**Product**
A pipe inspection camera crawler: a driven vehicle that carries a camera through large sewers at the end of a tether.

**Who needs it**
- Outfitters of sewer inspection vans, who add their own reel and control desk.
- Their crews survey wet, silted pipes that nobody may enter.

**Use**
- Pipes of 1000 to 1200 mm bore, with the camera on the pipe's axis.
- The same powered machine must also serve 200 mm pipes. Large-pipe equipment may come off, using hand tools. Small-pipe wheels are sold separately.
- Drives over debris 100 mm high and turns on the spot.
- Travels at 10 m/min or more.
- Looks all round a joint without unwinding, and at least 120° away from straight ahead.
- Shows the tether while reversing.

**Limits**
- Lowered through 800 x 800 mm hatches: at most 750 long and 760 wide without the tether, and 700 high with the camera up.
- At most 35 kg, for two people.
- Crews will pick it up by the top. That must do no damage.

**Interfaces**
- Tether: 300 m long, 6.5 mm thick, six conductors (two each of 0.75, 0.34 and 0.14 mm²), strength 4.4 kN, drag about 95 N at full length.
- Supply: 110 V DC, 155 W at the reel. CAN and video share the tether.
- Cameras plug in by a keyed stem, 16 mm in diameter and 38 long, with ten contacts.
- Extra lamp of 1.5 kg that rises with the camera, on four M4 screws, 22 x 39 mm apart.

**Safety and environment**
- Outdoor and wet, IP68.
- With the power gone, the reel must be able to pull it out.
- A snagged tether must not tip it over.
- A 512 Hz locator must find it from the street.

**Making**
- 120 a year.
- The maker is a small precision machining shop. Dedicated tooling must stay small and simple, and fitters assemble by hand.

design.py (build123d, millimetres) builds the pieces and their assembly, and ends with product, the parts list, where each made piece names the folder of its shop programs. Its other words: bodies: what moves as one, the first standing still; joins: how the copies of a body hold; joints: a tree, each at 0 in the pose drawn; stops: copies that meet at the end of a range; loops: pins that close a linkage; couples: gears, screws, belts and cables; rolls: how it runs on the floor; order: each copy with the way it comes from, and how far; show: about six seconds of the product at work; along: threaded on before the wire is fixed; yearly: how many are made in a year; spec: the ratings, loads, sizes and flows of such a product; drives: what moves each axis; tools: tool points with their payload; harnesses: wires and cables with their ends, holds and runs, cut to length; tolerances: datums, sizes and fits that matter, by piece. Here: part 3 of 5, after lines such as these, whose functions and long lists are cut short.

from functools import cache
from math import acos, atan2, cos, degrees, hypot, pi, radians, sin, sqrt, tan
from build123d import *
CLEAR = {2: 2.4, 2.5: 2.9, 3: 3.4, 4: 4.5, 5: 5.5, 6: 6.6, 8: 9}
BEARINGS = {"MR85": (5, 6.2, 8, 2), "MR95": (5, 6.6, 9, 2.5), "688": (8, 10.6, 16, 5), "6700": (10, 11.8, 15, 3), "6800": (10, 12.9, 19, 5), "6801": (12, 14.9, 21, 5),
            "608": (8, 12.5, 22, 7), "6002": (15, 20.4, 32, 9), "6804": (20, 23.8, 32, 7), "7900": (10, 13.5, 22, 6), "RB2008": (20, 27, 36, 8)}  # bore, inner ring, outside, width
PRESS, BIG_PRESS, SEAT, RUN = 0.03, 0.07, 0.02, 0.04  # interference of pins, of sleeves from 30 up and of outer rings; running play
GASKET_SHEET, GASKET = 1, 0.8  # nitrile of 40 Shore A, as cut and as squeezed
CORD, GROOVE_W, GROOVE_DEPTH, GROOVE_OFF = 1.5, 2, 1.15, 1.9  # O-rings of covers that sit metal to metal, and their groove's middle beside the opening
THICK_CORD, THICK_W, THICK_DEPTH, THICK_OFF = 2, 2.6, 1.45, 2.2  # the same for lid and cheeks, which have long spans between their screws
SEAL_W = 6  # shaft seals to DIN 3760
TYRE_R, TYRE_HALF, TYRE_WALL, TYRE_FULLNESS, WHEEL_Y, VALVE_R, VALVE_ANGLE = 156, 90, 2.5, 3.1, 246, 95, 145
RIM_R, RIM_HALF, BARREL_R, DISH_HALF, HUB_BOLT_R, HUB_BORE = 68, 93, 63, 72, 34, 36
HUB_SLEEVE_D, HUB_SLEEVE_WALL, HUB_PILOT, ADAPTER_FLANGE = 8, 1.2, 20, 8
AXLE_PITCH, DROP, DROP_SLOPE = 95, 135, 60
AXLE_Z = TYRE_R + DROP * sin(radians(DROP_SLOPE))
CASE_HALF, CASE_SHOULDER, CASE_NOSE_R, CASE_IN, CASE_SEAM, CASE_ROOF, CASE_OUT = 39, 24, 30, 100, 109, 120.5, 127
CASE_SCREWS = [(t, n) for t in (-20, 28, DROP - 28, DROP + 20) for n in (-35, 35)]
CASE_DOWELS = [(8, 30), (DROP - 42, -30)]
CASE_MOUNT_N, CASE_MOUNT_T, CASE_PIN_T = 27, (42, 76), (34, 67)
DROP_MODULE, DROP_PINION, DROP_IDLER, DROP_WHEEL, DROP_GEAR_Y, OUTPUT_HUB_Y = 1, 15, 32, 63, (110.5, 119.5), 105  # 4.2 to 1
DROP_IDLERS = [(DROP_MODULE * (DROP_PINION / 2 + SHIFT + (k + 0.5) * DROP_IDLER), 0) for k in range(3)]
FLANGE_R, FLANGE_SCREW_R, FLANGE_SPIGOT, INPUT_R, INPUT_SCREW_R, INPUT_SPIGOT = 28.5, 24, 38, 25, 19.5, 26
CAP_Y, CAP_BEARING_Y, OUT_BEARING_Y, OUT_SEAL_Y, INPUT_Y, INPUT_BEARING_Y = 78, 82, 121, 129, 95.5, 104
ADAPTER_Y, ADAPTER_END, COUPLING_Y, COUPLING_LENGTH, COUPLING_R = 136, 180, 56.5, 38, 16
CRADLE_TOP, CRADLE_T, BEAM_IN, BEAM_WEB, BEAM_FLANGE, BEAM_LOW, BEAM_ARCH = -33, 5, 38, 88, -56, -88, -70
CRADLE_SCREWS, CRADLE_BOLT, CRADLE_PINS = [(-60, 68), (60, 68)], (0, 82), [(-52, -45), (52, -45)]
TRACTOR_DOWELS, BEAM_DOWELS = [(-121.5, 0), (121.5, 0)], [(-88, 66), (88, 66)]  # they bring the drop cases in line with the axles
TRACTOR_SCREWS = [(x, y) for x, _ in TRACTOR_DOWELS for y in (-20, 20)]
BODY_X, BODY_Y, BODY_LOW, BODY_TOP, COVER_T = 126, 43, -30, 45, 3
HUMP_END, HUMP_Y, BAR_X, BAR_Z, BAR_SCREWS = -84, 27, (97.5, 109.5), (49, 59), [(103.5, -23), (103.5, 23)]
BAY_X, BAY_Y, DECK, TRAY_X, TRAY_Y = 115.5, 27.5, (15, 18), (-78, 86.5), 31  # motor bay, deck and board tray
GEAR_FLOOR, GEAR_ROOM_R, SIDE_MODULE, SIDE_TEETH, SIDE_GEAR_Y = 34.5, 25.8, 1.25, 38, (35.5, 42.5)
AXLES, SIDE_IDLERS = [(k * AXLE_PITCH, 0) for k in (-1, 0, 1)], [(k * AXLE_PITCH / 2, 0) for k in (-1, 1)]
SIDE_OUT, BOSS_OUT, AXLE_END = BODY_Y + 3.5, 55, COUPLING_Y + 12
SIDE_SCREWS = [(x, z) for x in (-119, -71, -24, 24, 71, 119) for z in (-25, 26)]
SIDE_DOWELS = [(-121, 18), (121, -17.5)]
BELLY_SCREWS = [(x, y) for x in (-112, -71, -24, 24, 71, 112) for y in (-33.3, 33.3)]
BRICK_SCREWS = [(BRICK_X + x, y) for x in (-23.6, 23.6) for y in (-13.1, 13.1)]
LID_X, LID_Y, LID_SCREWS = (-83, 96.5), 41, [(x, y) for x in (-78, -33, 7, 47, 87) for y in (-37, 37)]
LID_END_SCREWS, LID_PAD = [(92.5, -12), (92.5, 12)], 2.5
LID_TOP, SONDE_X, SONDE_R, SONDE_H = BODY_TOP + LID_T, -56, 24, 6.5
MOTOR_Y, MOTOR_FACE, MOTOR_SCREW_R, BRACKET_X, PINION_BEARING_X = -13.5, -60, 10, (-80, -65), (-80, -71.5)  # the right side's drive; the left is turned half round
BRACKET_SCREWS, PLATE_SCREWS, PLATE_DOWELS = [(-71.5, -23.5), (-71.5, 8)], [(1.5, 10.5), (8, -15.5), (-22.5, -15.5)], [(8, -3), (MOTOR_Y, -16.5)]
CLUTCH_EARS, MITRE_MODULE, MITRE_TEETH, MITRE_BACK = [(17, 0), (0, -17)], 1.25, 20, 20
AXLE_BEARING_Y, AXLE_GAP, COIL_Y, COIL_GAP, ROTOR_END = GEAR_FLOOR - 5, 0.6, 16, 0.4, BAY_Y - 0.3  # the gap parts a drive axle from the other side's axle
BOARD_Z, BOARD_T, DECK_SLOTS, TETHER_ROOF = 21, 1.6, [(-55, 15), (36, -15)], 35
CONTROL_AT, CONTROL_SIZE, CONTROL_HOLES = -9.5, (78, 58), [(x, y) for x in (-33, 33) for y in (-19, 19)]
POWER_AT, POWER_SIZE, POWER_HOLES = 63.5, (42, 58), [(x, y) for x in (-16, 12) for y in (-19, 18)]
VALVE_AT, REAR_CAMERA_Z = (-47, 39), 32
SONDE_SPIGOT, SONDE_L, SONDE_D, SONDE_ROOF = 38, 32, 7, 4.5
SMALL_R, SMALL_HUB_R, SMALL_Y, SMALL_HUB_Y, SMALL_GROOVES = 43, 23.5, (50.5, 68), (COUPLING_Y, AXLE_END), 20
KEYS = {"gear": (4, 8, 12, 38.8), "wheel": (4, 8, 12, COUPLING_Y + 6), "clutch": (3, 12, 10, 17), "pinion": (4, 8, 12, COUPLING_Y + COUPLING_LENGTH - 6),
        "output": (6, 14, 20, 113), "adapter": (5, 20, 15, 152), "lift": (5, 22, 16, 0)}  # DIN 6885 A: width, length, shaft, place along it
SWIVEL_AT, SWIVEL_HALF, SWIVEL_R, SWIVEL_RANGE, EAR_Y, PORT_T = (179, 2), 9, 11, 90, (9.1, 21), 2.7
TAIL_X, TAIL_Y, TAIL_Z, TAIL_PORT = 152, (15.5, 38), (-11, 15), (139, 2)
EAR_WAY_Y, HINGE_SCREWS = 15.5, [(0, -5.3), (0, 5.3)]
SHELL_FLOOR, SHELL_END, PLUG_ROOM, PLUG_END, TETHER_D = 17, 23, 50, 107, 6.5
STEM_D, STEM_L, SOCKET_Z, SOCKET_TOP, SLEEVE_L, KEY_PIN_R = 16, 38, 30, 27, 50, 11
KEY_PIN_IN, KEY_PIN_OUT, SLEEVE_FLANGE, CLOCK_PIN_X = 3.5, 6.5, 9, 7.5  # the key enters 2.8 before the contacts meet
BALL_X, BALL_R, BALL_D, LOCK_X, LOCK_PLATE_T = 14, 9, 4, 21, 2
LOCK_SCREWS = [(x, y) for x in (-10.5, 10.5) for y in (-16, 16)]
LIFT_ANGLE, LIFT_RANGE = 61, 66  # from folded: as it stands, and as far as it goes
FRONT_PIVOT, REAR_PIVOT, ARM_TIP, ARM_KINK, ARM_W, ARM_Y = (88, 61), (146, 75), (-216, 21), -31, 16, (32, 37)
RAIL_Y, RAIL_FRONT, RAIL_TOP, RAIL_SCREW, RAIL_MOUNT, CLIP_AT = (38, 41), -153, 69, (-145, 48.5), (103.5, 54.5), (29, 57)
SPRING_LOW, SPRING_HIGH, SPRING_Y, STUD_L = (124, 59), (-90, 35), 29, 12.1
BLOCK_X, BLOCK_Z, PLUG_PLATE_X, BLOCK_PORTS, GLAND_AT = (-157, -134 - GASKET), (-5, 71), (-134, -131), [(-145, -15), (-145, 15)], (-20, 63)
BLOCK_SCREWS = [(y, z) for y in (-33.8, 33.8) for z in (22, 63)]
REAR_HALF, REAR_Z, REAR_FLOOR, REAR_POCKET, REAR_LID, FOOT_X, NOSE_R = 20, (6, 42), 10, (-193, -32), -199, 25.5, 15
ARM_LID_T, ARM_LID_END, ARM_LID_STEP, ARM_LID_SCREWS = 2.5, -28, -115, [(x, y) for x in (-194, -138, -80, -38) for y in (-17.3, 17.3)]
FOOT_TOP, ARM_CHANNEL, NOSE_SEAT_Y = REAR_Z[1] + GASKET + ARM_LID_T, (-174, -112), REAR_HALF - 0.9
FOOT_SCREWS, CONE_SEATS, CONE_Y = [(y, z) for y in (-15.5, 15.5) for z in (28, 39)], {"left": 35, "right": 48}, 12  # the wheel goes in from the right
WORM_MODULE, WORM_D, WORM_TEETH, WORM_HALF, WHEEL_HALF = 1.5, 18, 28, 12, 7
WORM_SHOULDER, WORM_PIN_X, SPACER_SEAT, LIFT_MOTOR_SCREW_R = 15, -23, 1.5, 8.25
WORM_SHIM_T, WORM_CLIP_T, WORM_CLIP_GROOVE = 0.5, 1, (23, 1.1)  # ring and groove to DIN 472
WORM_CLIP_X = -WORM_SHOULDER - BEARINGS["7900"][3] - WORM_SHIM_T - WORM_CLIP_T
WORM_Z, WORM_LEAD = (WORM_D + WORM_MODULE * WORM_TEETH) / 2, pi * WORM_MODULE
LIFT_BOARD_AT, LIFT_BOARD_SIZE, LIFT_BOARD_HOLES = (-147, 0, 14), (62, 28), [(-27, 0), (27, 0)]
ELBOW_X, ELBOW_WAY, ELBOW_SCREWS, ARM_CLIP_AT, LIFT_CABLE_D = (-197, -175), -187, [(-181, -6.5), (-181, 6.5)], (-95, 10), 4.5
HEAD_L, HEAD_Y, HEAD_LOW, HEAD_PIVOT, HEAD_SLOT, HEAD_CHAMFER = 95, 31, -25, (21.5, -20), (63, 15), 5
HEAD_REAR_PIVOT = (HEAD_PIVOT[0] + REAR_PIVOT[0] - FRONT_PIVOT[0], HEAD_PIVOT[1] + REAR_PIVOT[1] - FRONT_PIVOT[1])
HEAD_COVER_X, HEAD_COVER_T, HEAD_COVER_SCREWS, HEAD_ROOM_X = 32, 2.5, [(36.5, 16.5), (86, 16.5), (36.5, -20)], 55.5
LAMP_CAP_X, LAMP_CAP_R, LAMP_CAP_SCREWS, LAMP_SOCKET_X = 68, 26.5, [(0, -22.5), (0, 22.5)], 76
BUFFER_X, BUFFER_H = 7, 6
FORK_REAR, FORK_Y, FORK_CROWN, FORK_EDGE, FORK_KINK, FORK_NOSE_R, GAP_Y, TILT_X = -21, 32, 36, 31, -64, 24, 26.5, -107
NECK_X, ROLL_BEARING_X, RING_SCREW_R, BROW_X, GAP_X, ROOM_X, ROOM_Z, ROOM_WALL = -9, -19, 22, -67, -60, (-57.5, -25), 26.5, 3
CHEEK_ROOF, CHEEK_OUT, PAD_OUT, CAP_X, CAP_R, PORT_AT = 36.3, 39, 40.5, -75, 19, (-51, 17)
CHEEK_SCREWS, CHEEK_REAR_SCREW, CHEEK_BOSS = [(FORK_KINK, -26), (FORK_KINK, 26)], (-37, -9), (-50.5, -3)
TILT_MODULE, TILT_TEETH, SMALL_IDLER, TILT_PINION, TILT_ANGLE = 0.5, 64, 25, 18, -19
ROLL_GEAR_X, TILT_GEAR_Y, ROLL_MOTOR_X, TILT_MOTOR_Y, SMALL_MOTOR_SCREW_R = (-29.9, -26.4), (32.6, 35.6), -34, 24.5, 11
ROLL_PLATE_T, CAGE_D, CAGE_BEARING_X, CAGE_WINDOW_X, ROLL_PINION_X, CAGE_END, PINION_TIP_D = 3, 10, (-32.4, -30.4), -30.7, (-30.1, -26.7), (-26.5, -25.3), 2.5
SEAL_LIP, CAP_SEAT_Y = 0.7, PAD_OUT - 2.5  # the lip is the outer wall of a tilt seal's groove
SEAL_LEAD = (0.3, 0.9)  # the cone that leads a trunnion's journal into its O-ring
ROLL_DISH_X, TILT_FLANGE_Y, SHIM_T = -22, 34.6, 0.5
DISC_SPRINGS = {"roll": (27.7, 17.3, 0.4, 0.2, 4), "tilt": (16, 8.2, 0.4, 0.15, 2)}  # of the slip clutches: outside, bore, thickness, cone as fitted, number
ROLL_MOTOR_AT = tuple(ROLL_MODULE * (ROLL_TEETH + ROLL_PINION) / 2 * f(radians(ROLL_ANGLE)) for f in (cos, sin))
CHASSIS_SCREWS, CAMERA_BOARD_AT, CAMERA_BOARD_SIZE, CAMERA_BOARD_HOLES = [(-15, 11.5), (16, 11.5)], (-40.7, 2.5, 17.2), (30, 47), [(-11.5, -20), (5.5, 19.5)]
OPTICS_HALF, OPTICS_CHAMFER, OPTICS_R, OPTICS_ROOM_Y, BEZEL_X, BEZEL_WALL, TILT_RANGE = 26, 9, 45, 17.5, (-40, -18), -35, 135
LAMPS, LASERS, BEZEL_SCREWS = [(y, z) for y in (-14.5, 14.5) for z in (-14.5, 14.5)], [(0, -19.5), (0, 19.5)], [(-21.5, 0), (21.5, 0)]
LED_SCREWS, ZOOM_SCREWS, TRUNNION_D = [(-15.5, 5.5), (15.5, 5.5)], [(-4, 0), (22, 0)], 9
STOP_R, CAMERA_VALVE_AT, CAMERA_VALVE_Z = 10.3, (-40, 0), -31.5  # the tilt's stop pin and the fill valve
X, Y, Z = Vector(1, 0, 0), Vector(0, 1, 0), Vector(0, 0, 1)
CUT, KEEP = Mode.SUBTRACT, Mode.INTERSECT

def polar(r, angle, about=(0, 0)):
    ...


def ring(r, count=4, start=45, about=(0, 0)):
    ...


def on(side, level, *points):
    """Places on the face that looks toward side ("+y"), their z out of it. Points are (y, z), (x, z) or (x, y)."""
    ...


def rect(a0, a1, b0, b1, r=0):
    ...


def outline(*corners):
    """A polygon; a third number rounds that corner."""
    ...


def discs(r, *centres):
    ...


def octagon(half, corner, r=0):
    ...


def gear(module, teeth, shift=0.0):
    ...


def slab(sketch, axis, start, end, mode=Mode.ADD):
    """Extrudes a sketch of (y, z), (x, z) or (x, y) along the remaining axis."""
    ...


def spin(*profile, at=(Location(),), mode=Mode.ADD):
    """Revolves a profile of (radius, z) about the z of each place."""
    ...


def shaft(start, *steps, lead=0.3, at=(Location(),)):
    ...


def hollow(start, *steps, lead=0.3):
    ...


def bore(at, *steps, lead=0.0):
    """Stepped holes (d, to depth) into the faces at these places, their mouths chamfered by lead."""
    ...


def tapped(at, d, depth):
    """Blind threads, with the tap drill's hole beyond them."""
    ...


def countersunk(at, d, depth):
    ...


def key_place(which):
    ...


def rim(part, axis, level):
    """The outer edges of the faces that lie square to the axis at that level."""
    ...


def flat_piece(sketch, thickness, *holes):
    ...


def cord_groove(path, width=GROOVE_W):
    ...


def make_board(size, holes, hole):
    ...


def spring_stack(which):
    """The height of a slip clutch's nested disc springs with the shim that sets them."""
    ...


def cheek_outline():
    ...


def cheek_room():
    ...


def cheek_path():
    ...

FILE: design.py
@cache
def make_cheek():
    """Sits on the fork metal to metal, and the cap clamps its middle. With 1 bar inside, cheek and prong part by 0.19 at the nose,
    which leaves the thick, soft O-ring 18 % of squeeze, and 12 % with the thinnest cord in the deepest groove."""
    with BuildPart() as p:
        slab(cheek_outline(), "y", FORK_Y, CHEEK_OUT)
        chamfer([e for e in rim(p, "y", CHEEK_OUT) if e.center().X < FORK_REAR - 1], 4)
        slab(rect(FORK_REAR - 11, FORK_REAR, -40, 40), "y", CHEEK_OUT - 2.5, CHEEK_OUT, CUT)
        slab(rect(TILT_X - 15.5, CAP_X, -15, 15, 14.5), "y", CHEEK_OUT, PAD_OUT)
        slab(discs(4.5, CHEEK_BOSS), "y", CHEEK_OUT, PAD_OUT)
        chamfer(rim(p, "y", PAD_OUT), 0.9)
        bore(on("+y", PAD_OUT, (CAP_X, 0)), (2 * CAP_R + 0.4, PAD_OUT - CAP_SEAT_Y), (30.6, PAD_OUT - CAP_SEAT_Y + 0.75), (28, PAD_OUT - FORK_Y))
        slab(cheek_room(), "y", FORK_Y, CHEEK_ROOF, CUT)
        bore(on("-y", CHEEK_ROOF, (TILT_X, 0)), (17, 2.7))
        slab(cord_groove(cheek_path(), THICK_W), "y", FORK_Y, FORK_Y + THICK_DEPTH, CUT)
        bore(on("+y", CHEEK_OUT, PORT_AT), (14, CHEEK_OUT - CHEEK_ROOF))
        bore(on("+y", CHEEK_OUT, *CHEEK_SCREWS), (5, 3), (CLEAR[2.5], CHEEK_OUT - FORK_Y))
        countersunk(on("+y", CHEEK_OUT, CHEEK_REAR_SCREW), 2.5, CHEEK_OUT - FORK_Y)
    return p.part


@cache
def make_cheek_cap():
    """Seats on the cheek metal to metal; its screw, at 0.8 N m, draws cheek and prong together with 1 kN or more."""
    with BuildPart() as p:
        shaft(TILT_GEAR_Y[1] + 0.3, (9, CHEEK_ROOF), (27.9, CAP_SEAT_Y), (2 * CAP_R, PAD_OUT), lead=0)
        chamfer(rim(p, "z", PAD_OUT), 0.3)
        countersunk(on("+z", PAD_OUT), 3, 5)
        bore(on("+z", PAD_OUT, (0, -14), (0, 14)), (2.5, 0.7))
    return p.part


@cache
def make_idler_post():
    with BuildPart() as p:
        shaft(GAP_Y + 0.1, (6 + PRESS, FORK_Y), (8, TILT_GEAR_Y[0] - 0.1), (6 - RUN, TILT_GEAR_Y[1]))
        tapped(on("+z", TILT_GEAR_Y[1]), 3, 5.9)
    return p.part


def tilt_idler(teeth, d):
    with BuildPart() as p:
        slab(gear(TILT_MODULE, teeth), "z", *TILT_GEAR_Y)
        hollow(TILT_GEAR_Y[0], (d, TILT_GEAR_Y[1]), lead=0.2)
    return p.part


@cache
def make_tilt_idler():
    return tilt_idler(TILT_TEETH, 6)


@cache
def make_small_idler():
    return tilt_idler(SMALL_IDLER, 3.03)


@cache
def make_tilt_gear():
    """Disc springs press it on the trunnion's flange with 310 N; it slips at 0.5 N m, at a stop or a knock."""
    with BuildPart() as p:
        slab(gear(TILT_MODULE, TILT_TEETH), "z", *TILT_GEAR_Y)
        hollow(TILT_GEAR_Y[0], (26.5, TILT_FLANGE_Y), (8, TILT_GEAR_Y[1]), lead=0)
    return p.part


def trunnion_steps():
    """A slip fit with an O-ring's groove, then the journal: it pulls out once its set screw is undone."""
    return (TRUNNION_D - RUN, OPTICS_HALF - 2.1), (7.45, OPTICS_HALF - 0.8), (TRUNNION_D - RUN, OPTICS_HALF), (10, FORK_Y)


def journal_lead():
    r, (deep, long) = BEARINGS["6700"][0] / 2, SEAL_LEAD
    spin((r - deep, OPTICS_HALF), (r, OPTICS_HALF), (r, OPTICS_HALF + long), mode=CUT)


@cache
def make_drive_trunnion():
    clip = TILT_GEAR_Y[1] + spring_stack("tilt")
    with BuildPart() as p:
        shaft(OPTICS_ROOM_Y, *trunnion_steps(), (11.5, FORK_Y + 0.3), (26, TILT_FLANGE_Y), (8 - RUN, clip), (7.5, clip + 0.9), (8 - RUN, clip + 1.7), lead=0.2)
        journal_lead()
        bore(on("-y", -TRUNNION_D / 2, (0, BEZEL_SCREWS[1][0])), (2.6, 2.5))
        bore(on("+z", TILT_FLANGE_Y, (0, STOP_R)), (3, TILT_FLANGE_Y - FORK_Y))
    return p.part


@cache
def make_trunnion():
    with BuildPart() as p:
        shaft(OPTICS_ROOM_Y + 1, *trunnion_steps(), (11.5, FORK_Y + 0.8))
        journal_lead()
        hollow(OPTICS_ROOM_Y + 1, (5.5, FORK_Y + 0.8), lead=0.7)
        slab(rect(-6, 0.5 - TRUNNION_D / 2, -6, 6), "z", BEZEL_SCREWS[1][0] - 1.5, BEZEL_SCREWS[1][0] + 1.5, CUT)
    return p.part


@cache
def make_optics_housing():
    with BuildPart() as p:
        slab(octagon(OPTICS_HALF, OPTICS_CHAMFER, 6), "x", BEZEL_X[1], OPTICS_R + 1)
        slab(discs(OPTICS_R), "y", -30, 30, KEEP)
        for s in (-1, 1):
            for y in (-10, 0, 10):
                slab(rect(-8, 50, y - 3, y + 3, 2.7), "z", s * (OPTICS_HALF - 1), s * OPTICS_HALF, CUT)
        slab(rect(-OPTICS_ROOM_Y, OPTICS_ROOM_Y, -18, 20, 7.2), "x", BEZEL_X[1], 35, CUT)
        bore(on("+y", OPTICS_HALF), (TRUNNION_D, 2 * OPTICS_HALF))
        bore(on("-x", BEZEL_X[1], *BEZEL_SCREWS), (2.5, -BEZEL_X[1] - 3.5))  # the trunnions' set screws lie behind the bezel's screws
        countersunk(on("-z", 1 - OPTICS_HALF, *ZOOM_SCREWS), 2, 7)
    return p.part


def bezel_room(play=0.0):
    """An octagon with a dent for the screw on each side."""
    a, b, r = 23 - play, 15.5 - 0.4 * play, 3.3 - play
    half = [(b, -a, r), (a, -b, r), (a, -7.5 - play, r), (a - 4.2, -2 - play, 2), (a - 4.2, 2 + play, 2), (a, 7.5 + play, r), (a, b, r), (b, a, r)]
    return outline(*half, *[(-y, -z, r) for y, z, r in half])


@cache
def make_bezel():
    with BuildPart() as p:
        slab(octagon(OPTICS_HALF, OPTICS_CHAMFER, 6), "x", BEZEL_X[0], BEZEL_X[1] - GASKET)
        chamfer(rim(p, "x", BEZEL_X[0]), 1.2)
        slab(bezel_room(), "x", BEZEL_WALL, BEZEL_X[1], CUT)
        wall = BEZEL_WALL - BEZEL_X[0]
        bore(on("-x", BEZEL_X[0]), (28, 2.5), (24.5, wall))
        bore(on("-x", BEZEL_X[0], *LAMPS), (11.5, 1.7), (10.5, wall))
        bore(on("-x", BEZEL_X[0], *LASERS), (7, 1.2), (3, wall))
        bore(on("+x", BEZEL_WALL, *LASERS), (6.1, wall - 2.1))
        bore(on("-x", BEZEL_X[0], *BEZEL_SCREWS), (5, 2.8), (CLEAR[2.5], BEZEL_X[1] - BEZEL_X[0]))
        tapped(on("+x", BEZEL_WALL, *LED_SCREWS), 2, 3)
    return p.part


@cache
def make_bezel_gasket():
    return flat_piece(octagon(OPTICS_HALF - 0.3, OPTICS_CHAMFER, 6), GASKET_SHEET, bezel_room(), discs(1.3, *BEZEL_SCREWS))


@cache
def make_led_board():
    notches = [rect(-3.5, 3.5, z - 3.5 * s, z + 9 * s, 3) for (_, z), s in zip(LASERS, (-1, 1))]
    return flat_piece(bezel_room(0.5), BOARD_T, discs(12.3), discs(1.1, *LED_SCREWS), *notches)


@cache
def make_zoom_block():
    with BuildPart() as p:
        slab(rect(-13, 13, -18, 18, 5), "x", -10, 34)
        shaft(0, (24, 26.5), lead=0, at=on("-x", -10))
        bore(on("-x", -36.5), (19, 1.5), (12, 3), lead=1)
        bore(on("-z", -18, *ZOOM_SCREWS), (2, 4))
    return p.part


@cache
def make_camera_chassis():
    """Carries the roll motor and the camera's board, and slides into the fork from the right."""
    posts = [(CAMERA_BOARD_AT[0] + x, CAMERA_BOARD_AT[1] + y) for x, y in CAMERA_BOARD_HOLES]
    with BuildPart() as p:
        slab(outline((-21, 9), (FORK_Y - 3.3, 9, 3.3), (FORK_Y - 3.3, -24), (FORK_Y, -24), (FORK_Y, 14), (-21, 14)), "x", ROOM_X[0], ROLL_MOTOR_X)
        slab(rect(25.3, 40, -30, 20), "x", ROOM_X[0], CHEEK_REAR_SCREW[0] - 4, CUT)
        slab(rect(2.25, FORK_Y, -24, 14), "x", ROLL_MOTOR_X, ROLL_MOTOR_X + ROLL_PLATE_T)  # its edge turns the slip ring's rotor by the flat
        slab(rect(-54, -39, -10.5, 11.5, 3.3), "z", 9, 14, CUT)
        slab(discs(2.25, *posts), "z", 14, CAMERA_BOARD_AT[2])
        bore(on("+z", CAMERA_BOARD_AT[2], *posts), (2, CAMERA_BOARD_AT[2] - 9))
        tapped(on("-x", ROOM_X[0], *CHASSIS_SCREWS), 2.5, 4.5)
        bore(on("+x", ROLL_MOTOR_X + ROLL_PLATE_T, ROLL_MOTOR_AT), (CAGE_D, ROLL_PLATE_T))
        countersunk(on("+x", ROLL_MOTOR_X + ROLL_PLATE_T, *ring(SMALL_MOTOR_SCREW_R, 2, about=ROLL_MOTOR_AT)), 2, ROLL_PLATE_T)
        bore(on("+y", FORK_Y, CHEEK_REAR_SCREW), (2.5, 4))
    return p.part


@cache
def make_slip_ring_case():
    with BuildPart() as p:
        shaft(0, (12.45, 19.5))
        bore(on("-z", 0), (5.6, 2), (9.1, 16))
    return p.part


@cache
def make_slip_ring_rotor():
    with BuildPart() as p:
        shaft(0, (5.5, 6), (9, 19.95), lead=0)
        slab(rect(2.25, 4, -3, 3), "z", 0, 3.6, CUT)
    return p.part


def make_power_board():
    return make_board(POWER_SIZE, POWER_HOLES, 2.7)


def make_control_board():
    return make_board(CONTROL_SIZE, CONTROL_HOLES, 2.7)


def make_lift_board():
    return make_board(LIFT_BOARD_SIZE, LIFT_BOARD_HOLES, 2.7)


def make_camera_board():
    return make_board(CAMERA_BOARD_SIZE, CAMERA_BOARD_HOLES, 2.2)


# ---------------------------------------------------------------- assembly, in the order of the shop

places, bodies, joins, joints, loops, couples, drives, stops, order = {}, {"tractor": []}, [], [], [], [], [], [], []
TRACTOR = Pos(0, 0, AXLE_Z)
REAR_ARM = TRACTOR * Pos(REAR_PIVOT[0], 0, REAR_PIVOT[1]) * Rot(0, LIFT_ANGLE, 0)
FRONT_ARM = TRACTOR * Pos(FRONT_PIVOT[0], 0, FRONT_PIVOT[1]) * Rot(0, LIFT_ANGLE, 0)
HEAD = Pos((FRONT_ARM * Pos(ARM_TIP[0], 0, ARM_TIP[1])).position) * Pos(-HEAD_PIVOT[0], 0, -HEAD_PIVOT[1])
OPTICS = HEAD * Pos(TILT_X, 0, 0)
SWIVEL = TRACTOR * Pos(SWIVEL_AT[0], 0, SWIVEL_AT[1])
FLIP = Rot(180, 0, 0)
SIDES = {"right": TRACTOR, "left": TRACTOR * Rot(0, 0, 180)}
WHEEL_TURNS = {"left front": 28, "left rear": -19, "right front": 6, "right rear": -8}
SCREW_NAMES = {"ISO4762": "Cap screw", "ISO7380": "Button screw", "ISO10642": "Countersunk screw", "ISO4026": "Set screw", "ISO4017": "Hexagon bolt", "ROD": "Hub stud"}


def point(frame, x=0, y=0, z=0):
    return [round(v, 3) for v in (frame * Pos(x, y, z)).position]


def way(frame, x=0, y=0, z=0):
    return [round(v, 5) for v in (frame * Pos(x, y, z)).position - frame.position]


def fit(piece, body, place):
    """Notes one more copy of a piece, and gives its name."""
    places.setdefault(piece, []).append(place)
    bodies.setdefault(body, []).append(f"{piece}-{len(places[piece])}")
    return bodies[body][-1]


def put(steps, piece, body, frame, at=(Location(),), side=(0, 0, 1), join=None, **how):
    """One step that brings copies to these places of a frame, from a side of their own."""
    # Lip seals and polymer bushes are sold oversize for an H7 bore, and are drawn as they sit once pressed
    names = [fit(piece, body, frame * place) for place in at]
    step(steps, names, way(frame * at[0], *side), **how)
    joins.extend([name, *join] for name in names if join)
    return names[0]


def step(steps, names, side, **how):
    steps.append({"put": names, **({} if "path" in how or not steps else {"from": side, "travel": 60}), **how})


def put_group(steps, name, group, side, **how):
    steps.append({"group": name, "steps": group})
    step(steps, ["@" + name], side, **how)


def gasket(steps, piece, body, frame, at=(Location(),), **how):
    put(steps, piece, body, frame * at[0] * Pos(0, 0, (GASKET - GASKET_SHEET) / 2), **how)


def laid_ring(steps, piece, body, face, depth=GROOVE_DEPTH, **how):
    """Into the groove of the face that looks along this place's z."""
    put(steps, piece, body, face * Pos(0, 0, -depth / 2), **how)


def screws(steps, standard, d, length, body, frame, at, locked=None, **how):
    """locked: the copy in which they are set with anaerobic thread sealant, as they pass a sealed wall or hold what turns."""
    return put(steps, f"{SCREW_NAMES[standard]} M{d}x{length}", body, frame, at, join=locked and (locked, "glue"), **(how or {"travel": length + 8}))


def bearing(steps, size, inner, outer, place, side=1, travel=60, on_shaft="press"):
    """Both rings in one step; inner and outer are (body, the copy whose seat grips that ring, or None where it slides)."""
    rings = [fit(f"Bearing {size} {ring_name} ring", body, place) for ring_name, (body, _) in (("inner", inner), ("outer", outer))]
    step(steps, rings, way(place, z=side), travel=travel)
    # Most inner rings are only a push fit on a j6 journal, which is drawn at its nominal size
    joins.extend([name, seat, how] for name, (_, seat), how in zip(rings, (inner, outer), (on_shaft, "press")) if seat)


def following(piece, ahead=1):
    return f"{piece}-{len(places.get(piece, [])) + ahead}"


def hinge(name, parent, body, at, axis=(0, 1, 0), **more):
    joints.append({"name": name, "type": "hinge", "on": parent, "moves": body, "at": at, "axis": axis, **more})


def couple(follows, drive, ratio, *between):
    couples.append({"follows": follows, "drive": drive, "ratio": ratio, "between": between})


def gearmotor(steps, name, body, output, place, **how):
    pair = [fit(name, body, place), fit(name + " shaft", output, place * Rot(0, 0, how.pop("phase", 0)))]
    step(steps, pair, way(place, z=-1), **how)
    return pair


def idler(steps, piece, name, seat, floor, level, phase):
    """An idler gear on its bearing and pin, built aside and pressed into its wall."""
    group, (post, size) = [], {"Side idler": ("Idler pin", "688"), "Drop idler": ("Drop pin", "608")}[piece]
    pin = put(group, post, "tractor", floor * Pos(0, 0, level), join=(seat, "press"))
    bearing(group, size, ("tractor", pin), (name, following(piece)), floor * Pos(0, 0, level + 2))
    wheel = put(group, piece, name, floor * Rot(0, 0, phase))
    put_group(steps, name, group, way(floor, z=1))
    hinge(name, "tractor", name, point(floor, z=level + 4.5))
    return wheel


def key(steps, which, body, axis, on_shaft):
    # A key is tapped into its P9 seat, which is drawn at its nominal width
    put(steps, "Key {0}x{0}x{1}".format(*KEYS[which]), body, axis * key_place(which), join=(on_shaft, "press"), travel=5)


def axle_name(side, x):
    """The right side is driven at its front axle, the left at its rear axle."""
    return f"{side} " + ("drive" if x < 0 else "middle axle" if x == 0 else "rear axle" if side == "right" else "front axle")

def build_drive(side):
    frame, out = SIDES[side], way(SIDES[side], y=1)
    drive, axis = axle_name(side, -1), frame * on("+y", 0, AXLES[0])[0]
    put(order, "Axle bush", "tractor", frame, on("-y", 1 - BAY_Y, AXLES[0]), join=("Body-1", "press"), path=[way(frame, y=6), [0, 0, -60]])
    group = []
    step(group, [fit("Clutch coil", "tractor", axis), rotor := fit("Clutch rotor", drive, axis)], out)
    mitre = put(group, "Clutch mitre gear", drive, axis * Pos(0, 0, MOTOR_Y), side=(0, 0, -1), join=(rotor, "press"))
    put_group(order, f"{side} clutch", group, [0, 0, -1])
    screws(order, "ISO10642", 3, 12, "tractor", frame, on("+y", GEAR_FLOOR, *[(x - AXLE_PITCH, z) for x, z in CLUTCH_EARS]))
    train, axles = [], []
    for spot in sorted(AXLES + SIDE_IDLERS):
        axis = frame * on("+y", 0, spot)[0]
        if spot in SIDE_IDLERS:
            name = f"{side} idler {SIDE_IDLERS.index(spot) + 1}"
            wheel = idler(order, "Side idler", name, "Body-1", axis, GEAR_FLOOR, 180 / SIDE_TEETH)
        else:
            name, group = axle_name(side, spot[0]), []
            axle = put(group, "Drive axle" if name == drive else "Axle", name, axis)
            bearing(group, "6800", (name, axle), ("tractor", "Body-1"), axis * Pos(0, 0, AXLE_BEARING_Y), -1)
            if name == drive:
                put(group, "Clutch spacer", name, axis * Pos(0, 0, ROTOR_END), side=(0, 0, -1), travel=70)
            for which in ("gear", "clutch")[:1 + (name == drive)]:
                key(group, which, name, axis, axle)
            wheel = put(group, "Axle gear", name, axis)
            put_group(order, name, group, out, travel=110)
            hinge(name, "tractor", name, point(axis, z=BODY_Y))
            axles.append((name, axle, axis))
        if train:
            couple(name, train[-1][0], -1, wheel, train[-1][1])
        train.append((name, wheel))
    put(order, "Dowel 3x8", "tractor", frame, on("+y", BODY_Y - 4.7, *SIDE_DOWELS), join=("Body-1", "press"))
    laid_ring(order, "Side O-ring", "tractor", frame * on("+y", BODY_Y)[0])
    group = []
    cover = put(group, "Side cover", "tractor", frame)
    for name, axle, axis in axles:
        bearing(group, "6801", (name, axle), ("tractor", cover), axis * Pos(0, 0, BODY_Y), -1)
    put(group, "Lip seal 12", "tractor", frame, on("+y", BOSS_OUT - SEAL_W, *AXLES), join=(cover, "press"))  # sprung lips toward the body's 1 bar
    put_group(order, f"{side} cover", group, out)
    screws(order, "ISO10642", 3, 8, "tractor", frame, on("+y", SIDE_OUT, *SIDE_SCREWS))
    group, output, face = [], f"{side} motor", frame * on("-x", MOTOR_FACE, (MOTOR_Y, 0))[0]
    put(group, "Motor plate", "tractor", frame)
    motor = gearmotor(group, "Drive gearmotor", "tractor", output, face, phase=180 / MITRE_TEETH)
    screws(group, "ISO10642", 3, 10, "tractor", face, on("+z", MOTOR_FACE - BRACKET_X[1], *ring(MOTOR_SCREW_R)))
    housing = []
    bracket = put(housing, "Motor bracket", "tractor", frame)
    for x in PINION_BEARING_X[::-1]:
        seat = frame * on("-x", x + 5, (MOTOR_Y, 0))[0]
        bearing(housing, "6801", (output, following("Motor mitre gear")), ("tractor", bracket), seat)
        if x > BRACKET_X[0]:
            put(housing, "Pinion spacer", "tractor", seat * Pos(0, 0, 5))
    put(housing, "Dowel 3x8", "tractor", frame, on("+x", BRACKET_X[1] - 4, *PLATE_DOWELS), join=(bracket, "press"))
    put_group(group, f"{side} bracket", housing, way(frame, x=-1))
    screws(group, "ISO10642", 3, 10, "tractor", frame, on("+x", MOTOR_FACE, *PLATE_SCREWS))
    apex = face * Pos(0, 0, AXLE_PITCH + MOTOR_FACE) * Rot(0, 0, 180 / MITRE_TEETH) * FLIP
    pinion = put(group, "Motor mitre gear", output, apex, side=(0, 0, -1), join=(motor[1], "glue"))  # the flat drives; retaining compound spares the gearhead a press
    put_group(order, output, group, None, path=[way(frame, x=8), [0, 0, -70]])
    screws(order, "ISO10642", 3, 8, "tractor", frame, on("+z", DECK[1], *BRACKET_SCREWS), travel=50)
    hinge(output, "tractor", output, point(face), (1, 0, 0))
    couple(output, drive, -1, pinion, mitre)
    drives.append({"joint": "right front wheel" if side == "right" else "left rear wheel", "by": motor, "rated": 12.5, "peak": 16.5, "speed": 78})  # for all wheels of a side together
    return axles


def build_socket(steps, body, housing, frame):
    """The ball lock's sleeve; gives what the stem pushes aside on its way in."""
    axis, group = frame * on("+x", 0)[0], []
    sleeve = put(group, "Socket sleeve", body, axis, join=(housing, "press"))
    joins.append([sleeve, housing, "glue"])  # retaining compound seals its tail, so the housing keeps its pressure with the socket empty
    put(group, "Socket contacts", body, axis * Pos(0, 0, STEM_L + 0.3) * FLIP, join=(sleeve, "glue"))
    aside = {}
    for angle in (90, 210, 330):
        ball = put(group, "Lock ball", body, axis * Rot(0, 0, angle) * Pos(BALL_R, 0, BALL_X), side=(1, 0, 0))
        aside[ball] = way(axis, *polar(STEM_D / 2 + BALL_D / 2 - BALL_R + 0.02, angle))
    aside[put(group, "Lock ring", body, axis)] = way(axis, z=2)
    put_group(steps, f"{body} socket", group, [-1, 0, 0], travel=80)
    put(steps, "Dowel 2.5x12", body, frame * Pos(CLOCK_PIN_X, 0, SOCKET_TOP - LOCK_PLATE_T - 12), join=(housing, "press"))
    put(steps, "O-ring 10x1.5", body, frame * Pos(LOCK_X, 0, SOCKET_TOP - LOCK_PLATE_T - 0.95))
    put(steps, "Lock plate", body, frame * Pos(LOCK_X, 0, SOCKET_TOP - LOCK_PLATE_T))
    screws(steps, "ISO10642", 2.5, 6, body, frame * Pos(LOCK_X, 0, 0), on("+z", SOCKET_TOP, *LOCK_SCREWS))
    return aside


def dress_stem(steps, body, stem, axis):
    put(steps, "Stem contacts", body, axis * Pos(0, 0, STEM_L), join=(stem, "glue"))
    put(steps, "O-ring 13.5x1.5", body, axis * Pos(0, 0, 4))
    put(steps, "Dowel 2.5x10", body, axis * Pos(0, -KEY_PIN_R, -KEY_PIN_IN), join=(stem, "press"))


def pivot_seal(steps, body, seat, face):
    """The bush of a hollow pin, its flange's face at this place, and the O-ring round that flange."""
    put(steps, "Short bush", body, face * FLIP, side=(0, 0, -1), join=(seat, "press"))
    put(steps, "O-ring 15x1.5", body, face * Pos(0, 0, -0.45))


def build_swivel():
    put(order, "O-ring 6x1.5", "tractor", TRACTOR, on("+x", TAIL_X + 0.58, (EAR_WAY_Y, SWIVEL_AT[1])))
    fork = put(order, "Hinge fork", "tractor", SWIVEL, side=(1, 0, 0))
    screws(order, "ISO4762", 5, 20, "tractor", SWIVEL, on("+x", -SWIVEL_R - 6, *HINGE_SCREWS), travel=60)
    group, axis = [], SWIVEL * on("+x", 0)[0]
    swivel = put(group, "Swivel", "swivel", axis)
    for side, s in (("+y", 1), ("-y", -1)):
        pivot_seal(group, "swivel", swivel, SWIVEL * on(side, s * SWIVEL_HALF)[0])
    put_group(order, "swivel", group, [1, 0, 0])
    for side, s in (("+y", 1), ("-y", -1)):
        put(order, "Hollow pin", "tractor", SWIVEL, on(side, s * EAR_Y[0]), join=(fork, "glue"))  # set in thread sealant
    put(order, "Tether pins", "swivel", axis * Pos(0, 0, SHELL_FLOOR), join=(swivel, "glue"))
    put(order, "O-ring 13x1.5", "swivel", axis * Pos(0, 0, SHELL_FLOOR + 0.58))
    hinge("tether hinge", "tractor", "swivel", point(SWIVEL), (0, -1, 0), range=[0, SWIVEL_RANGE], holds_by="load", after={"lift": -LIFT_ANGLE})
    stops.extend({"joint": "tether hinge", "at": at, "between": [swivel, fork]} for at in (0, SWIVEL_RANGE))
    return axis


def build_tractor():
    put(order, "Body", "tractor", TRACTOR)
    axles = {side: build_drive(side) for side in SIDES}
    aside = build_socket(order, "tractor", "Body-1", TRACTOR * Pos(-BODY_X, 0, SOCKET_Z))
    tether_axis = build_swivel()
    put(order, "Rear camera", "tractor", TRACTOR, on("+x", BODY_X, (0, REAR_CAMERA_Z)), join=("Body-1", "glue"))
    for board, x, holes in (("Power board", POWER_AT, POWER_HOLES), ("Control board", CONTROL_AT, CONTROL_HOLES)):
        put(order, board, "tractor", TRACTOR * Pos(x, 0, BOARD_Z))
        screws(order, "ISO4762", 2.5, 6, "tractor", TRACTOR * Pos(x, 0, BOARD_Z), on("+z", BOARD_T, *holes), travel=50)
    group, belly = [], TRACTOR * on("-z", BODY_LOW)[0]
    laid_ring(order, "Belly O-ring", "tractor", belly)
    cover = put(group, "Belly cover", "tractor", belly)
    put(group, "Converter", "tractor", TRACTOR * Pos(0, 0, BODY_LOW))
    screws(group, "ISO10642", 3, 8, "tractor", belly, on("+z", COVER_T, *BRICK_SCREWS), cover)
    put_group(order, "belly", group, [0, 0, -1])
    screws(order, "ISO10642", 3, 8, "tractor", belly, on("+z", COVER_T, *BELLY_SCREWS))
    laid_ring(order, "Lid O-ring", "tractor", TRACTOR * Pos(0, 0, BODY_TOP), THICK_DEPTH)
    group, dome = [], TRACTOR * Pos(SONDE_X, 0, LID_TOP)
    cap = put(group, "Sonde cap", "tractor", dome)
    put(group, "Sonde coil", "tractor", dome * Pos(0, 0, SONDE_ROOF - SONDE_D / 2), side=(0, 0, -1), join=(cap, "glue"))
    put(group, "Lid", "tractor", TRACTOR * Pos(0, 0, BODY_TOP), side=(0, 0, -1), join=(cap, "glue"))  # coil and cap are potted into the lid with epoxy
    put_group(order, "lid", group, [0, 0, 1])
    screws(order, "ISO10642", 3, 10, "tractor", TRACTOR, on("+z", BODY_TOP + COVER_T, *LID_SCREWS) + on("+z", LID_TOP, *LID_END_SCREWS))
    for side, s in (("+y", 1), ("-y", -1)):
        put(order, "Port plug", "tractor", SWIVEL, on(side, s * EAR_Y[1]), join=("Hinge fork-1", "glue"))  # all port plugs are set in anaerobic thread sealant
        put(order, "Port plug", "tractor", TRACTOR, on(side, s * TAIL_Y[1], TAIL_PORT), join=("Body-1", "glue"))
        put(order, "Fill valve", "tractor", TRACTOR, on(side, s * BODY_Y, VALVE_AT))
    for side in SIDES:
        for name, axle, axis in axles[side]:
            put(order, "Circlip 12", name, axis * Pos(0, 0, COUPLING_Y - 1.05), join=(axle, "snap"))
            key(order, "wheel", name, axis, axle)
            if "middle" in name:
                group = []
                hub = put(group, "Middle wheel hub", name, axis)
                put(group, "Middle wheel tyre", name, axis * Pos(0, 0, sum(SMALL_HUB_Y) / 2), join=(hub, "overmould"))
                put_group(order, f"{side} middle wheel", group, way(axis, z=1))
                put(order, "Wheel washer", name, axis * Pos(0, 0, SMALL_HUB_Y[1]))
                screws(order, "ISO10642", 5, 12, name, axis, on("+z", SMALL_HUB_Y[1] + 3.5), axle)
            else:
                put(order, "Coupling hub", name, axis * Pos(0, 0, COUPLING_Y))
                put(order, "Large washer M5", name, axis * Pos(0, 0, COUPLING_Y + 12))
                screws(order, "ISO7380", 5, 10, name, axis, on("+z", COUPLING_Y + 13.2), axle, travel=40)
                put(order, "Coupling spider", name, axis * Pos(0, 0, COUPLING_Y + 12))
    return aside, tether_axis


def build_drop_case(steps, side, end):
    """One case with its five gears; gives its wheel's name and axis."""
    slope = 90 - end * (90 - DROP_SLOPE)
    case = SIDES[side] * on("+y", 0, (end * AXLE_PITCH, 0))[0] * Rot(0, 0, slope)
    axle, corner = axle_name(side, end), f"{side} " + ("front" if point(case)[0] < 0 else "rear")
    wheel, group = f"{corner} wheel", []
    first, last = case * Rot(0, 0, 90 - 90 * end), case * Pos(DROP, 0, 0)
    turned = last * Rot(0, 0, 90 + 90 * end + 360 / DROP_WHEEL * WHEEL_TURNS[corner])
    plate = put(group, "Drop plate", "tractor", case)
    flange = put(group, "Input flange", "tractor", case, side=(0, 0, -1), join=(plate, "glue"))  # flanges and cap are bedded in anaerobic flange sealant
    screws(group, "ISO10642", 3, 8, "tractor", case, on("-z", INPUT_Y, *ring(INPUT_SCREW_R)))
    put(group, "Lip seal 12", "tractor", case * Pos(0, 0, INPUT_Y), side=(0, 0, -1), join=(flange, "press"))
    cap = put(group, "Bearing cap", "tractor", last, side=(0, 0, -1), join=(plate, "glue"))
    screws(group, "ISO10642", 3, 8, "tractor", last, on("-z", CASE_IN - 4, *ring(FLANGE_SCREW_R)), travel=40)
    bearing(group, "6002", (wheel, following("Wheel shaft")), ("tractor", cap), last * Pos(0, 0, CAP_BEARING_Y))
    inner = []
    driver = (axle, put(inner, "Pinion shaft", axle, first))
    bearing(inner, "6801", driver, ("tractor", None), case * Pos(0, 0, INPUT_BEARING_Y), -1)
    put_group(group, f"{corner} pinion", inner, way(case, z=1))
    key(group, "pinion", axle, first, driver[1])
    put(group, "Coupling hub", axle, first * Pos(0, 0, COUPLING_Y + COUPLING_LENGTH) * FLIP, join=(driver[1], "press"))
    train = [driver]
    for k, spot in enumerate(DROP_IDLERS, 1):
        name = f"{corner} idler {k}"
        follower = (name, idler(group, "Drop idler", name, plate, case * Pos(spot), CASE_SEAM, 180 / DROP_IDLER * ((k + (end < 0)) % 2)))
        train.append(follower)
    bearing(group, "6800", driver, ("tractor", None), case * Pos(0, 0, CASE_ROOF - 0.1))
    inner = []
    spindle = put(inner, "Wheel shaft", wheel, turned)
    key(inner, "output", wheel, turned, spindle)
    train.append((wheel, put(inner, "Output gear", wheel, turned, travel=90)))
    teeth = lambda name: {wheel: DROP_WHEEL, axle: DROP_PINION}.get(name, DROP_IDLER)
    for leads, follows in zip(train[::end], train[::end][1:]):  # each side's train is counted from the wheel beside its motor
        couple(follows[0], leads[0], -teeth(leads[0]) / teeth(follows[0]), follows[1], leads[1])
    put_group(group, f"{corner} shaft", inner, way(case, z=1))
    hinge(wheel, "tractor", wheel, point(last, z=CASE_OUT))
    put(group, "Dowel 4x12", "tractor", case, on("+z", CASE_SEAM - 6, *CASE_DOWELS), join=(plate, "press"))
    put(group, "Dowel 4x12", "tractor", case, on("-z", CASE_IN + 6, *[(t, end * CASE_MOUNT_N) for t in CASE_PIN_T]), join=(plate, "press"))
    inner = []
    cover = put(inner, "Drop cover", "tractor", case)
    laid_ring(inner, "Drop O-ring", "tractor", case * on("-z", CASE_SEAM)[0])
    put_group(group, f"{corner} cover", inner, way(case, z=1), travel=90)
    screws(group, "ISO4762", 3, 20, "tractor", case, on("+z", CASE_OUT - 4, *CASE_SCREWS))
    bearing(group, "6804", (wheel, spindle), ("tractor", following("Output flange")), last * Pos(0, 0, OUT_BEARING_Y), travel=80)
    flange = put(group, "Output flange", "tractor", last, join=(cover, "glue"), travel=80)
    screws(group, "ISO10642", 3, 10, "tractor", last, on("+z", CASE_OUT + 4, *ring(FLANGE_SCREW_R)), cover)
    put(group, "Lip seal 20", "tractor", last, on("-z", OUT_SEAL_Y + SEAL_W), side=(0, 0, -1), join=(flange, "press"))
    key(group, "adapter", wheel, turned, spindle)
    inner, bolts = [], ring(HUB_BOLT_R, start=0)
    adapter = put(inner, "Wheel adapter", wheel, turned)
    screws(inner, "ROD", 5, 170, wheel, turned, on("+z", WHEEL_Y + DISH_HALF + 9, *bolts), adapter, travel=30)
    put(inner, "Lock nut M5", wheel, turned, on("-z", WHEEL_Y - DISH_HALF - ADAPTER_FLANGE, *bolts))  # jams each stud in the flange
    put_group(group, f"{corner} adapter", inner, way(case, z=1))
    put(group, "Wheel washer", wheel, turned * Pos(0, 0, ADAPTER_END))
    screws(group, "ISO10642", 5, 12, wheel, turned, on("+z", ADAPTER_END + 3.5), spindle)
    put_group(steps, f"{corner} case", group, way(case, z=1))
    screws(steps, "ISO4762", 6, 20, "tractor", case, on("-z", CASE_IN - 11.5, *[(t, end * CASE_MOUNT_N) for t in CASE_MOUNT_T]), travel=80)
    return wheel, turned * Pos(0, 0, WHEEL_Y)


def build_carriage():
    put(order, "Dowel 4x16", "tractor", TRACTOR, on("-z", BODY_LOW + 8, *TRACTOR_DOWELS), join=("Body-1", "press"))
    put(order, "Cradle plate", "tractor", TRACTOR * Pos(0, 0, CRADLE_TOP - CRADLE_T), side=(0, 0, -1))
    screws(order, "ISO4762", 4, 16, "tractor", TRACTOR, on("-z", CRADLE_TOP - CRADLE_T, *TRACTOR_SCREWS))
    wheels = []
    for side, frame in SIDES.items():
        group = []
        beam = put(group, "Cradle beam", "tractor", frame)
        put(group, "Dowel 5x24", "tractor", frame, on("+y", CASE_IN - 8, *CRADLE_PINS), join=(beam, "press"))
        put(group, "Dowel 5x12", "tractor", frame, on("+z", CRADLE_TOP - CRADLE_T - 7.5, *BEAM_DOWELS), join=(beam, "press"))
        wheels += [build_drop_case(group, side, end) for end in (-1, 1)]
        put_group(order, f"{side} carriage", group, way(frame, y=1), travel=120)
        screws(order, "ISO4762", 6, 16, "tractor", frame, on("+z", CRADLE_TOP, *CRADLE_SCREWS))
        put(order, "Washer M8", "tractor", frame, on("+z", CRADLE_TOP, CRADLE_BOLT))
        screws(order, "ISO4017", 8, 20, "tractor", frame, on("+z", CRADLE_TOP + 1.6, CRADLE_BOLT))
    return wheels


def build_wheel(name, centre):
    bolts = ring(HUB_BOLT_R, start=0)
    parts = [fit("Wheel hub", name, centre), tyre := fit("Balloon tyre", name, centre), fit("Hub bush", name, centre * Pos(0, 0, DISH_HALF)),
             fit("Tyre valve", name, centre * Pos(*polar(VALVE_R, VALVE_ANGLE), TYRE_HALF))]
    step(order, parts, way(centre, z=1), travel=200)
    joins.extend([[parts[2], parts[0], "press"], [parts[3], tyre, "glue"]])
    put(order, "Hub sleeve", name, centre, on("+z", -DISH_HALF, *bolts), travel=170)
    put(order, "Large washer M5", name, centre, on("+z", DISH_HALF, *bolts))
    put(order, "Lock nut M5", name, centre, on("+z", DISH_HALF + 1.2, *bolts))
    return [name, tyre]


def build_rear_arm(lift):
    arm, axis = put(lift, "Rear arm", "rear arm", REAR_ARM), REAR_ARM * on("+x", 0, (0, WORM_Z))[0]
    motor = gearmotor(lift, "Lift gearmotor", "rear arm", "worm", axis * Pos(0, 0, REAR_POCKET[1]), phase=WORM_PHASE,
                      path=[way(REAR_ARM, x=-20), way(REAR_ARM, z=50)])
    screws(lift, "ISO10642", 2, 10, "rear arm", axis, on("+z", -FOOT_X - SPACER_SEAT, *ring(LIFT_MOTOR_SCREW_R)))
    put(lift, "Dowel 2.5x10", "worm", axis * Rot(0, 0, WORM_PHASE), on("+x", -5, (0, WORM_PIN_X)), join=(motor[1], "press"))
    put(lift, "Worm spacer", "rear arm", axis * Pos(0, 0, -FOOT_X - SPACER_SEAT))  # centres the foot on the arm
    put(lift, "O-ring 22x1.5", "rear arm", axis * Pos(0, 0, 0.58 - FOOT_X))
    gearbox = []
    foot = put(gearbox, "Arm foot", "rear arm", REAR_ARM)
    # The worm's bearings stand face to face, and take 1 kN of thrust either way off the motor
    bearing(gearbox, "7900", ("worm", "Worm-1"), ("rear arm", foot), axis * Pos(0, 0, WORM_SHOULDER), -1)
    group, pivot = [], TRACTOR * on("+y", 0, REAR_PIVOT)[0]
    spindle = put(group, "Pivot shaft", "tractor", pivot)
    for turn in (0, 180):
        key(group, "lift", "tractor", pivot * Rot(0, 0, turn), spindle)
    wheel = put(group, "Worm wheel", "tractor", pivot)
    for s in (-1, 1):
        put(group, "O-ring 13.5x1.5", "tractor", pivot * Pos(0, 0, 16 * s), side=(0, 0, s))
    put_group(gearbox, "pivot shaft", group, [0, 1, 0], travel=80)
    for side, out in (("right", "+y"), ("left", "-y")):
        group, frame = [], REAR_ARM * on(out, 0)[0]
        cone = put(group, f"{side.title()} pivot cone", "rear arm", frame)
        put(group, "Main bush", "rear arm", frame, on("-z", RAIL_Y[0] - 0.1), side=(0, 0, -1), join=(cone, "press"))
        put(group, f"O-ring {CONE_SEATS[side] - 2.5}x1.5", "rear arm", frame * Pos(0, 0, CONE_Y + 4), side=(0, 0, -1))
        put_group(gearbox, f"{side} cone", group, way(frame, z=1))
    group = []
    worm = put(group, "Worm", "worm", axis * Rot(0, 0, WORM_PHASE))
    bearing(group, "7900", ("worm", worm), ("rear arm", foot), axis * Pos(0, 0, -WORM_SHOULDER - 6), -1)
    put_group(gearbox, "worm", group, way(axis, z=-1), lead=WORM_LEAD, at=point(axis))
    put(gearbox, "Shim ring", "rear arm", axis * Pos(0, 0, WORM_CLIP_X + WORM_CLIP_T), side=(0, 0, -1))  # picked to take up the bearings' end play
    put(gearbox, "Circlip 22", "rear arm", axis * Pos(0, 0, WORM_CLIP_X), side=(0, 0, -1), join=(foot, "snap"))  # keeps the thrust in the foot, off its screws
    put_group(lift, "foot", gearbox, way(axis, z=1))
    screws(lift, "ISO4762", 3, 35, "rear arm", REAR_ARM, on("+x", FOOT_X - 21, *FOOT_SCREWS), travel=60)
    put(lift, "Lift board", "rear arm", REAR_ARM * Pos(LIFT_BOARD_AT))
    screws(lift, "ISO4762", 2.5, 5, "rear arm", REAR_ARM * Pos(LIFT_BOARD_AT), on("+z", BOARD_T, *LIFT_BOARD_HOLES), travel=50)
    put(lift, "Cable elbow", "rear arm", REAR_ARM, side=(0, 0, -1), join=(arm, "glue"))  # bedded in flange sealant
    screws(lift, "ISO4762", 3, 16, "rear arm", REAR_ARM, on("-z", -5, *ELBOW_SCREWS), arm)
    put(lift, "Cable clip", "rear arm", REAR_ARM * on("-z", REAR_Z[0], ARM_CLIP_AT)[0] * Rot(0, 0, 180))  # across from the rail's clip, so that the cable folds in a wide loop
    screws(lift, "ISO7380", 3, 6, "rear arm", REAR_ARM, on("-z", REAR_Z[0] - 2, ARM_CLIP_AT), arm)
    screws(lift, "ISO4026", 8, 8, "rear arm", REAR_ARM, on("-x", ARM_TIP[0] - NOSE_R + 0.7, (0, ARM_TIP[1])), arm)
    hinge("lift", "tractor", "rear arm", point(REAR_ARM), range=[-LIFT_ANGLE, LIFT_RANGE - LIFT_ANGLE])  # the angle between the gravity sensors of the lift board and the control board
    hinge("worm", "rear arm", "worm", point(axis), way(axis, z=1))
    couple("worm", "lift", WORM_TEETH, worm, wheel)
    drives.append({"joint": "lift", "by": motor, "rated": 12, "peak": 20, "speed": 5})
    return arm


def build_head(lift, arm):
    pivot_seal(lift, "rear arm", arm, HEAD * on("-y", -REAR_HALF - 0.1, HEAD_REAR_PIVOT)[0])
    group = []
    head = put(group, "Lift head", "head", HEAD)
    put(group, "Pivot bush", "head", HEAD, on("+y", NOSE_SEAT_Y + 0.1, HEAD_REAR_PIVOT), join=(head, "press"), path=[[0, -12, 0], [40, 0, 0]])
    aside = build_socket(group, "head", head, HEAD)
    put(group, "Lamp socket", "head", HEAD * Pos(LAMP_SOCKET_X, 0, SOCKET_TOP - 1), join=(head, "glue"))
    put(group, "Rest buffer", "head", HEAD * Pos(BUFFER_X, 0, HEAD_LOW), side=(0, 0, -1), join=(head, "glue"))  # lands on the front block and spares the worm
    put_group(lift, "head", group, way(REAR_ARM, x=-1, z=-0.9))
    put(lift, "Hollow pin", "head", HEAD, on("-y", -REAR_HALF - 0.2, HEAD_REAR_PIVOT), join=(head, "glue"))  # set in thread sealant
    put(lift, "Pivot collar", "rear arm", HEAD, on("+y", NOSE_SEAT_Y, HEAD_REAR_PIVOT))
    screws(lift, "ISO10642", 5, 20, "rear arm", HEAD, on("+y", NOSE_SEAT_Y + 10.5, HEAD_REAR_PIVOT), arm)
    laid_ring(lift, "Head O-ring", "head", HEAD * on("-y", HEAD_COVER_T - HEAD_Y)[0])
    put(lift, "Head cover", "head", HEAD, on("-y", HEAD_COVER_T - HEAD_Y))
    screws(lift, "ISO10642", 2.5, 6, "head", HEAD, on("-y", -HEAD_Y, *HEAD_COVER_SCREWS))
    put(lift, "Port plug", "head", HEAD, on("+y", HEAD_Y, (HEAD_ROOM_X - 2, -2)), join=(head, "glue"))
    put(lift, "Socket plate", "head", HEAD * Pos(0, 0, SOCKET_TOP - COVER_T), join=(head, "glue"))  # potted with epoxy, to the head and round the socket
    joins.append(["Socket plate-1", "Lamp socket-1", "glue"])
    top = HEAD * Pos(LAMP_CAP_X, 0, SOCKET_TOP)
    gasket(lift, "Lamp gasket", "head", top)
    put(lift, "Lamp cap", "head", top * Pos(0, 0, GASKET))
    screws(lift, "ISO10642", 2.5, 8, "head", top, on("+z", GASKET + 3, *LAMP_CAP_SCREWS))
    stops.append({"joint": "lift", "at": -LIFT_ANGLE, "between": ["Rest buffer-1", "Front block-1"]})
    hinge("head level", "rear arm", "head", point(REAR_ARM, ARM_TIP[0], 0, ARM_TIP[1]))
    return aside


def build_rail(lift, side, s):
    """A front arm, and the rail with its gas spring."""
    out, inward = ("+y", "-y")[::s]
    link, tube, rod = f"{side} front arm", f"{side} spring tube", f"{side} spring rod"
    group = []
    bar = put(group, "Front arm", link, FRONT_ARM, on("-y", max(s * y for y in ARM_Y)))
    put(group, "Pivot bush", link, FRONT_ARM, on(out, s * HEAD_Y, (0, 0), ARM_TIP), side=(0, 0, -1), join=(bar, "press"))
    put_group(lift, link, group, [0, s, 0])
    put(lift, "Pivot collar", "head", HEAD, on(out, s * HEAD_Y, HEAD_PIVOT))
    screws(lift, "ISO10642", 5, 20, "head", HEAD, on(out, s * (HEAD_Y + 10.5), HEAD_PIVOT), "Lift head-1")
    put(lift, "Spring stud", "rear arm", REAR_ARM, on(out, s * REAR_HALF, SPRING_HIGH))
    low, high = Vector(point(TRACTOR, SPRING_LOW[0], s * SPRING_Y, SPRING_LOW[1])), Vector(point(REAR_ARM, SPRING_HIGH[0], s * SPRING_Y, SPRING_HIGH[1]))
    group = []
    rail = put(group, "Right rail" if side == "right" else "Rail", "tractor", TRACTOR, on("-y", max(s * y for y in RAIL_Y)))
    put(group, "Rail hub", "tractor", TRACTOR, on(out, 0, REAR_PIVOT), side=(0, 0, -1), join=(rail, "weld"))
    put(group, "Spring stud", "tractor", TRACTOR, on(inward, s * RAIL_Y[0], SPRING_LOW))
    ends = [fit(piece, body, Plane(a, Y.cross(b - a), b - a).location) for piece, body, a, b in (("Gas spring tube", tube, high, low), ("Gas spring rod", rod, low, high))]
    step(group, ends, [0, -s, 0])
    put(group, "Washer M4", "tractor", TRACTOR, on(inward, s * (RAIL_Y[0] - STUD_L), SPRING_LOW))
    screws(group, "ISO7380", 4, 16, "tractor", TRACTOR, on(inward, s * (RAIL_Y[0] - STUD_L - 0.8), SPRING_LOW), rail)
    if side == "left":
        put(group, "Cable clip", "tractor", TRACTOR * on(inward, s * RAIL_Y[0], CLIP_AT)[0] * Rot(0, 0, 180))
        screws(group, "ISO7380", 3, 5, "tractor", TRACTOR, on(inward, s * (RAIL_Y[0] - 2), CLIP_AT))
    put_group(lift, f"{side} rail", group, [0, s, 0])
    screws(lift, "ISO7380", 4, 16, "rear arm", REAR_ARM, on(out, s * (REAR_HALF + STUD_L), SPRING_HIGH), "Rear arm-1")
    put(lift, "Washer M6", "tractor", TRACTOR, on(out, s * RAIL_Y[1], REAR_PIVOT))
    screws(lift, "ISO7380", 6, 10, "tractor", TRACTOR, on(out, s * (RAIL_Y[1] + 1.6), REAR_PIVOT), "Pivot shaft-1")
    if side == "right":
        put(lift, "Cross shaft", "tractor", TRACTOR, on("-y", 0, FRONT_PIVOT))
        put(lift, "Mount bar", "tractor", TRACTOR, side=(0, 0, -1))
        put(lift, "Front block", "tractor", TRACTOR, side=(0, -1, 0))
    screws(lift, "ISO7380", 5, 10, "tractor", TRACTOR, on(out, s * RAIL_Y[1], RAIL_SCREW, FRONT_PIVOT, RAIL_MOUNT))
    stops.append({"joint": "lift", "at": LIFT_RANGE - LIFT_ANGLE, "between": [bar, "Mount bar-1"]})
    hinge(link, "tractor", link, point(FRONT_ARM, y=s * ARM_Y[0]))
    hinge(tube, "rear arm", tube, list(high))
    joints.append({"name": rod, "type": "slide", "on": tube, "moves": rod, "at": list(high), "axis": list((high - low).normalized())})
    loops.append({"between": [link, "head"], "at": point(HEAD, HEAD_PIVOT[0], s * ARM_Y[0], HEAD_PIVOT[1]), "axis": [0, 1, 0]})
    loops.append({"between": [rod, "tractor"], "at": list(low), "axis": [0, 1, 0]})


def build_lift(tractor_lock):
    lift = []
    aside = build_head(lift, build_rear_arm(lift))
    build_rail(lift, "right", 1)
    build_rail(lift, "left", -1)
    gasket(lift, "Block gasket", "tractor", TRACTOR, on("+x", BLOCK_X[1]))
    group, axis = [], TRACTOR * on("+x", -BODY_X, (0, SOCKET_Z))[0]
    plate = put(group, "Plug plate", "tractor", TRACTOR, on("+x", PLUG_PLATE_X[0]))
    dress_stem(group, "tractor", put(group, "Lift plug", "tractor", axis, join=(plate, "weld")), axis)
    put(group, "Cable gland", "tractor", TRACTOR, on("+x", PLUG_PLATE_X[1], GLAND_AT), join=(plate, "glue"))  # set in thread sealant
    put_group(lift, "lift plug", group, [1, 0, 0], travel=30)
    screws(lift, "ISO10642", 3, 8, "tractor", TRACTOR, on("+x", PLUG_PLATE_X[1], *BLOCK_SCREWS))
    put(lift, "Port plug", "tractor", TRACTOR, on("+z", BLOCK_Z[1], BLOCK_PORTS[0]), join=("Front block-1", "glue"))
    put(lift, "Vent cap", "tractor", TRACTOR, on("+z", BLOCK_Z[1], BLOCK_PORTS[1]))
    gasket(lift, "Arm gasket", "rear arm", REAR_ARM * Pos(0, 0, REAR_Z[1]))
    put(lift, "Arm lid", "rear arm", REAR_ARM * Pos(0, 0, REAR_Z[1] + GASKET))
    screws(lift, "ISO10642", 2, 8, "rear arm", REAR_ARM, on("+z", FOOT_TOP + 1, *ARM_LID_SCREWS[:4]))
    screws(lift, "ISO10642", 2, 6, "rear arm", REAR_ARM, on("+z", FOOT_TOP, *ARM_LID_SCREWS[4:]))
    put_group(order, "lift", lift, None, path=[[-45, 0, 0], [0, 0, 90]], aside=tractor_lock)
    screws(order, "ISO4762", 4, 12, "tractor", TRACTOR, on("+z", BAR_Z[1] - 4.4, *BAR_SCREWS), path=[[0, 0, 30], [-150, 0, 0], [0, 200, 0]])
    put(order, "Lock screw", "tractor", TRACTOR * Pos(LOCK_X - BODY_X, 0, SOCKET_Z))
    return aside


def slip_clutch(steps, which, body, seat, spindle, d):
    """Disc springs, shim and circlip onto the gear's face at this place."""
    *_, thick, _, count = DISC_SPRINGS[which]
    for k in range(count):
        put(steps, f"Disc spring {d}", body, seat * Pos(0, 0, k * thick))
    put(steps, f"Shim ring {d}", body, seat * Pos(0, 0, spring_stack(which) - SHIM_T))
    put(steps, f"Circlip {d}", body, seat * Pos(0, 0, spring_stack(which)), join=(spindle, "snap"))
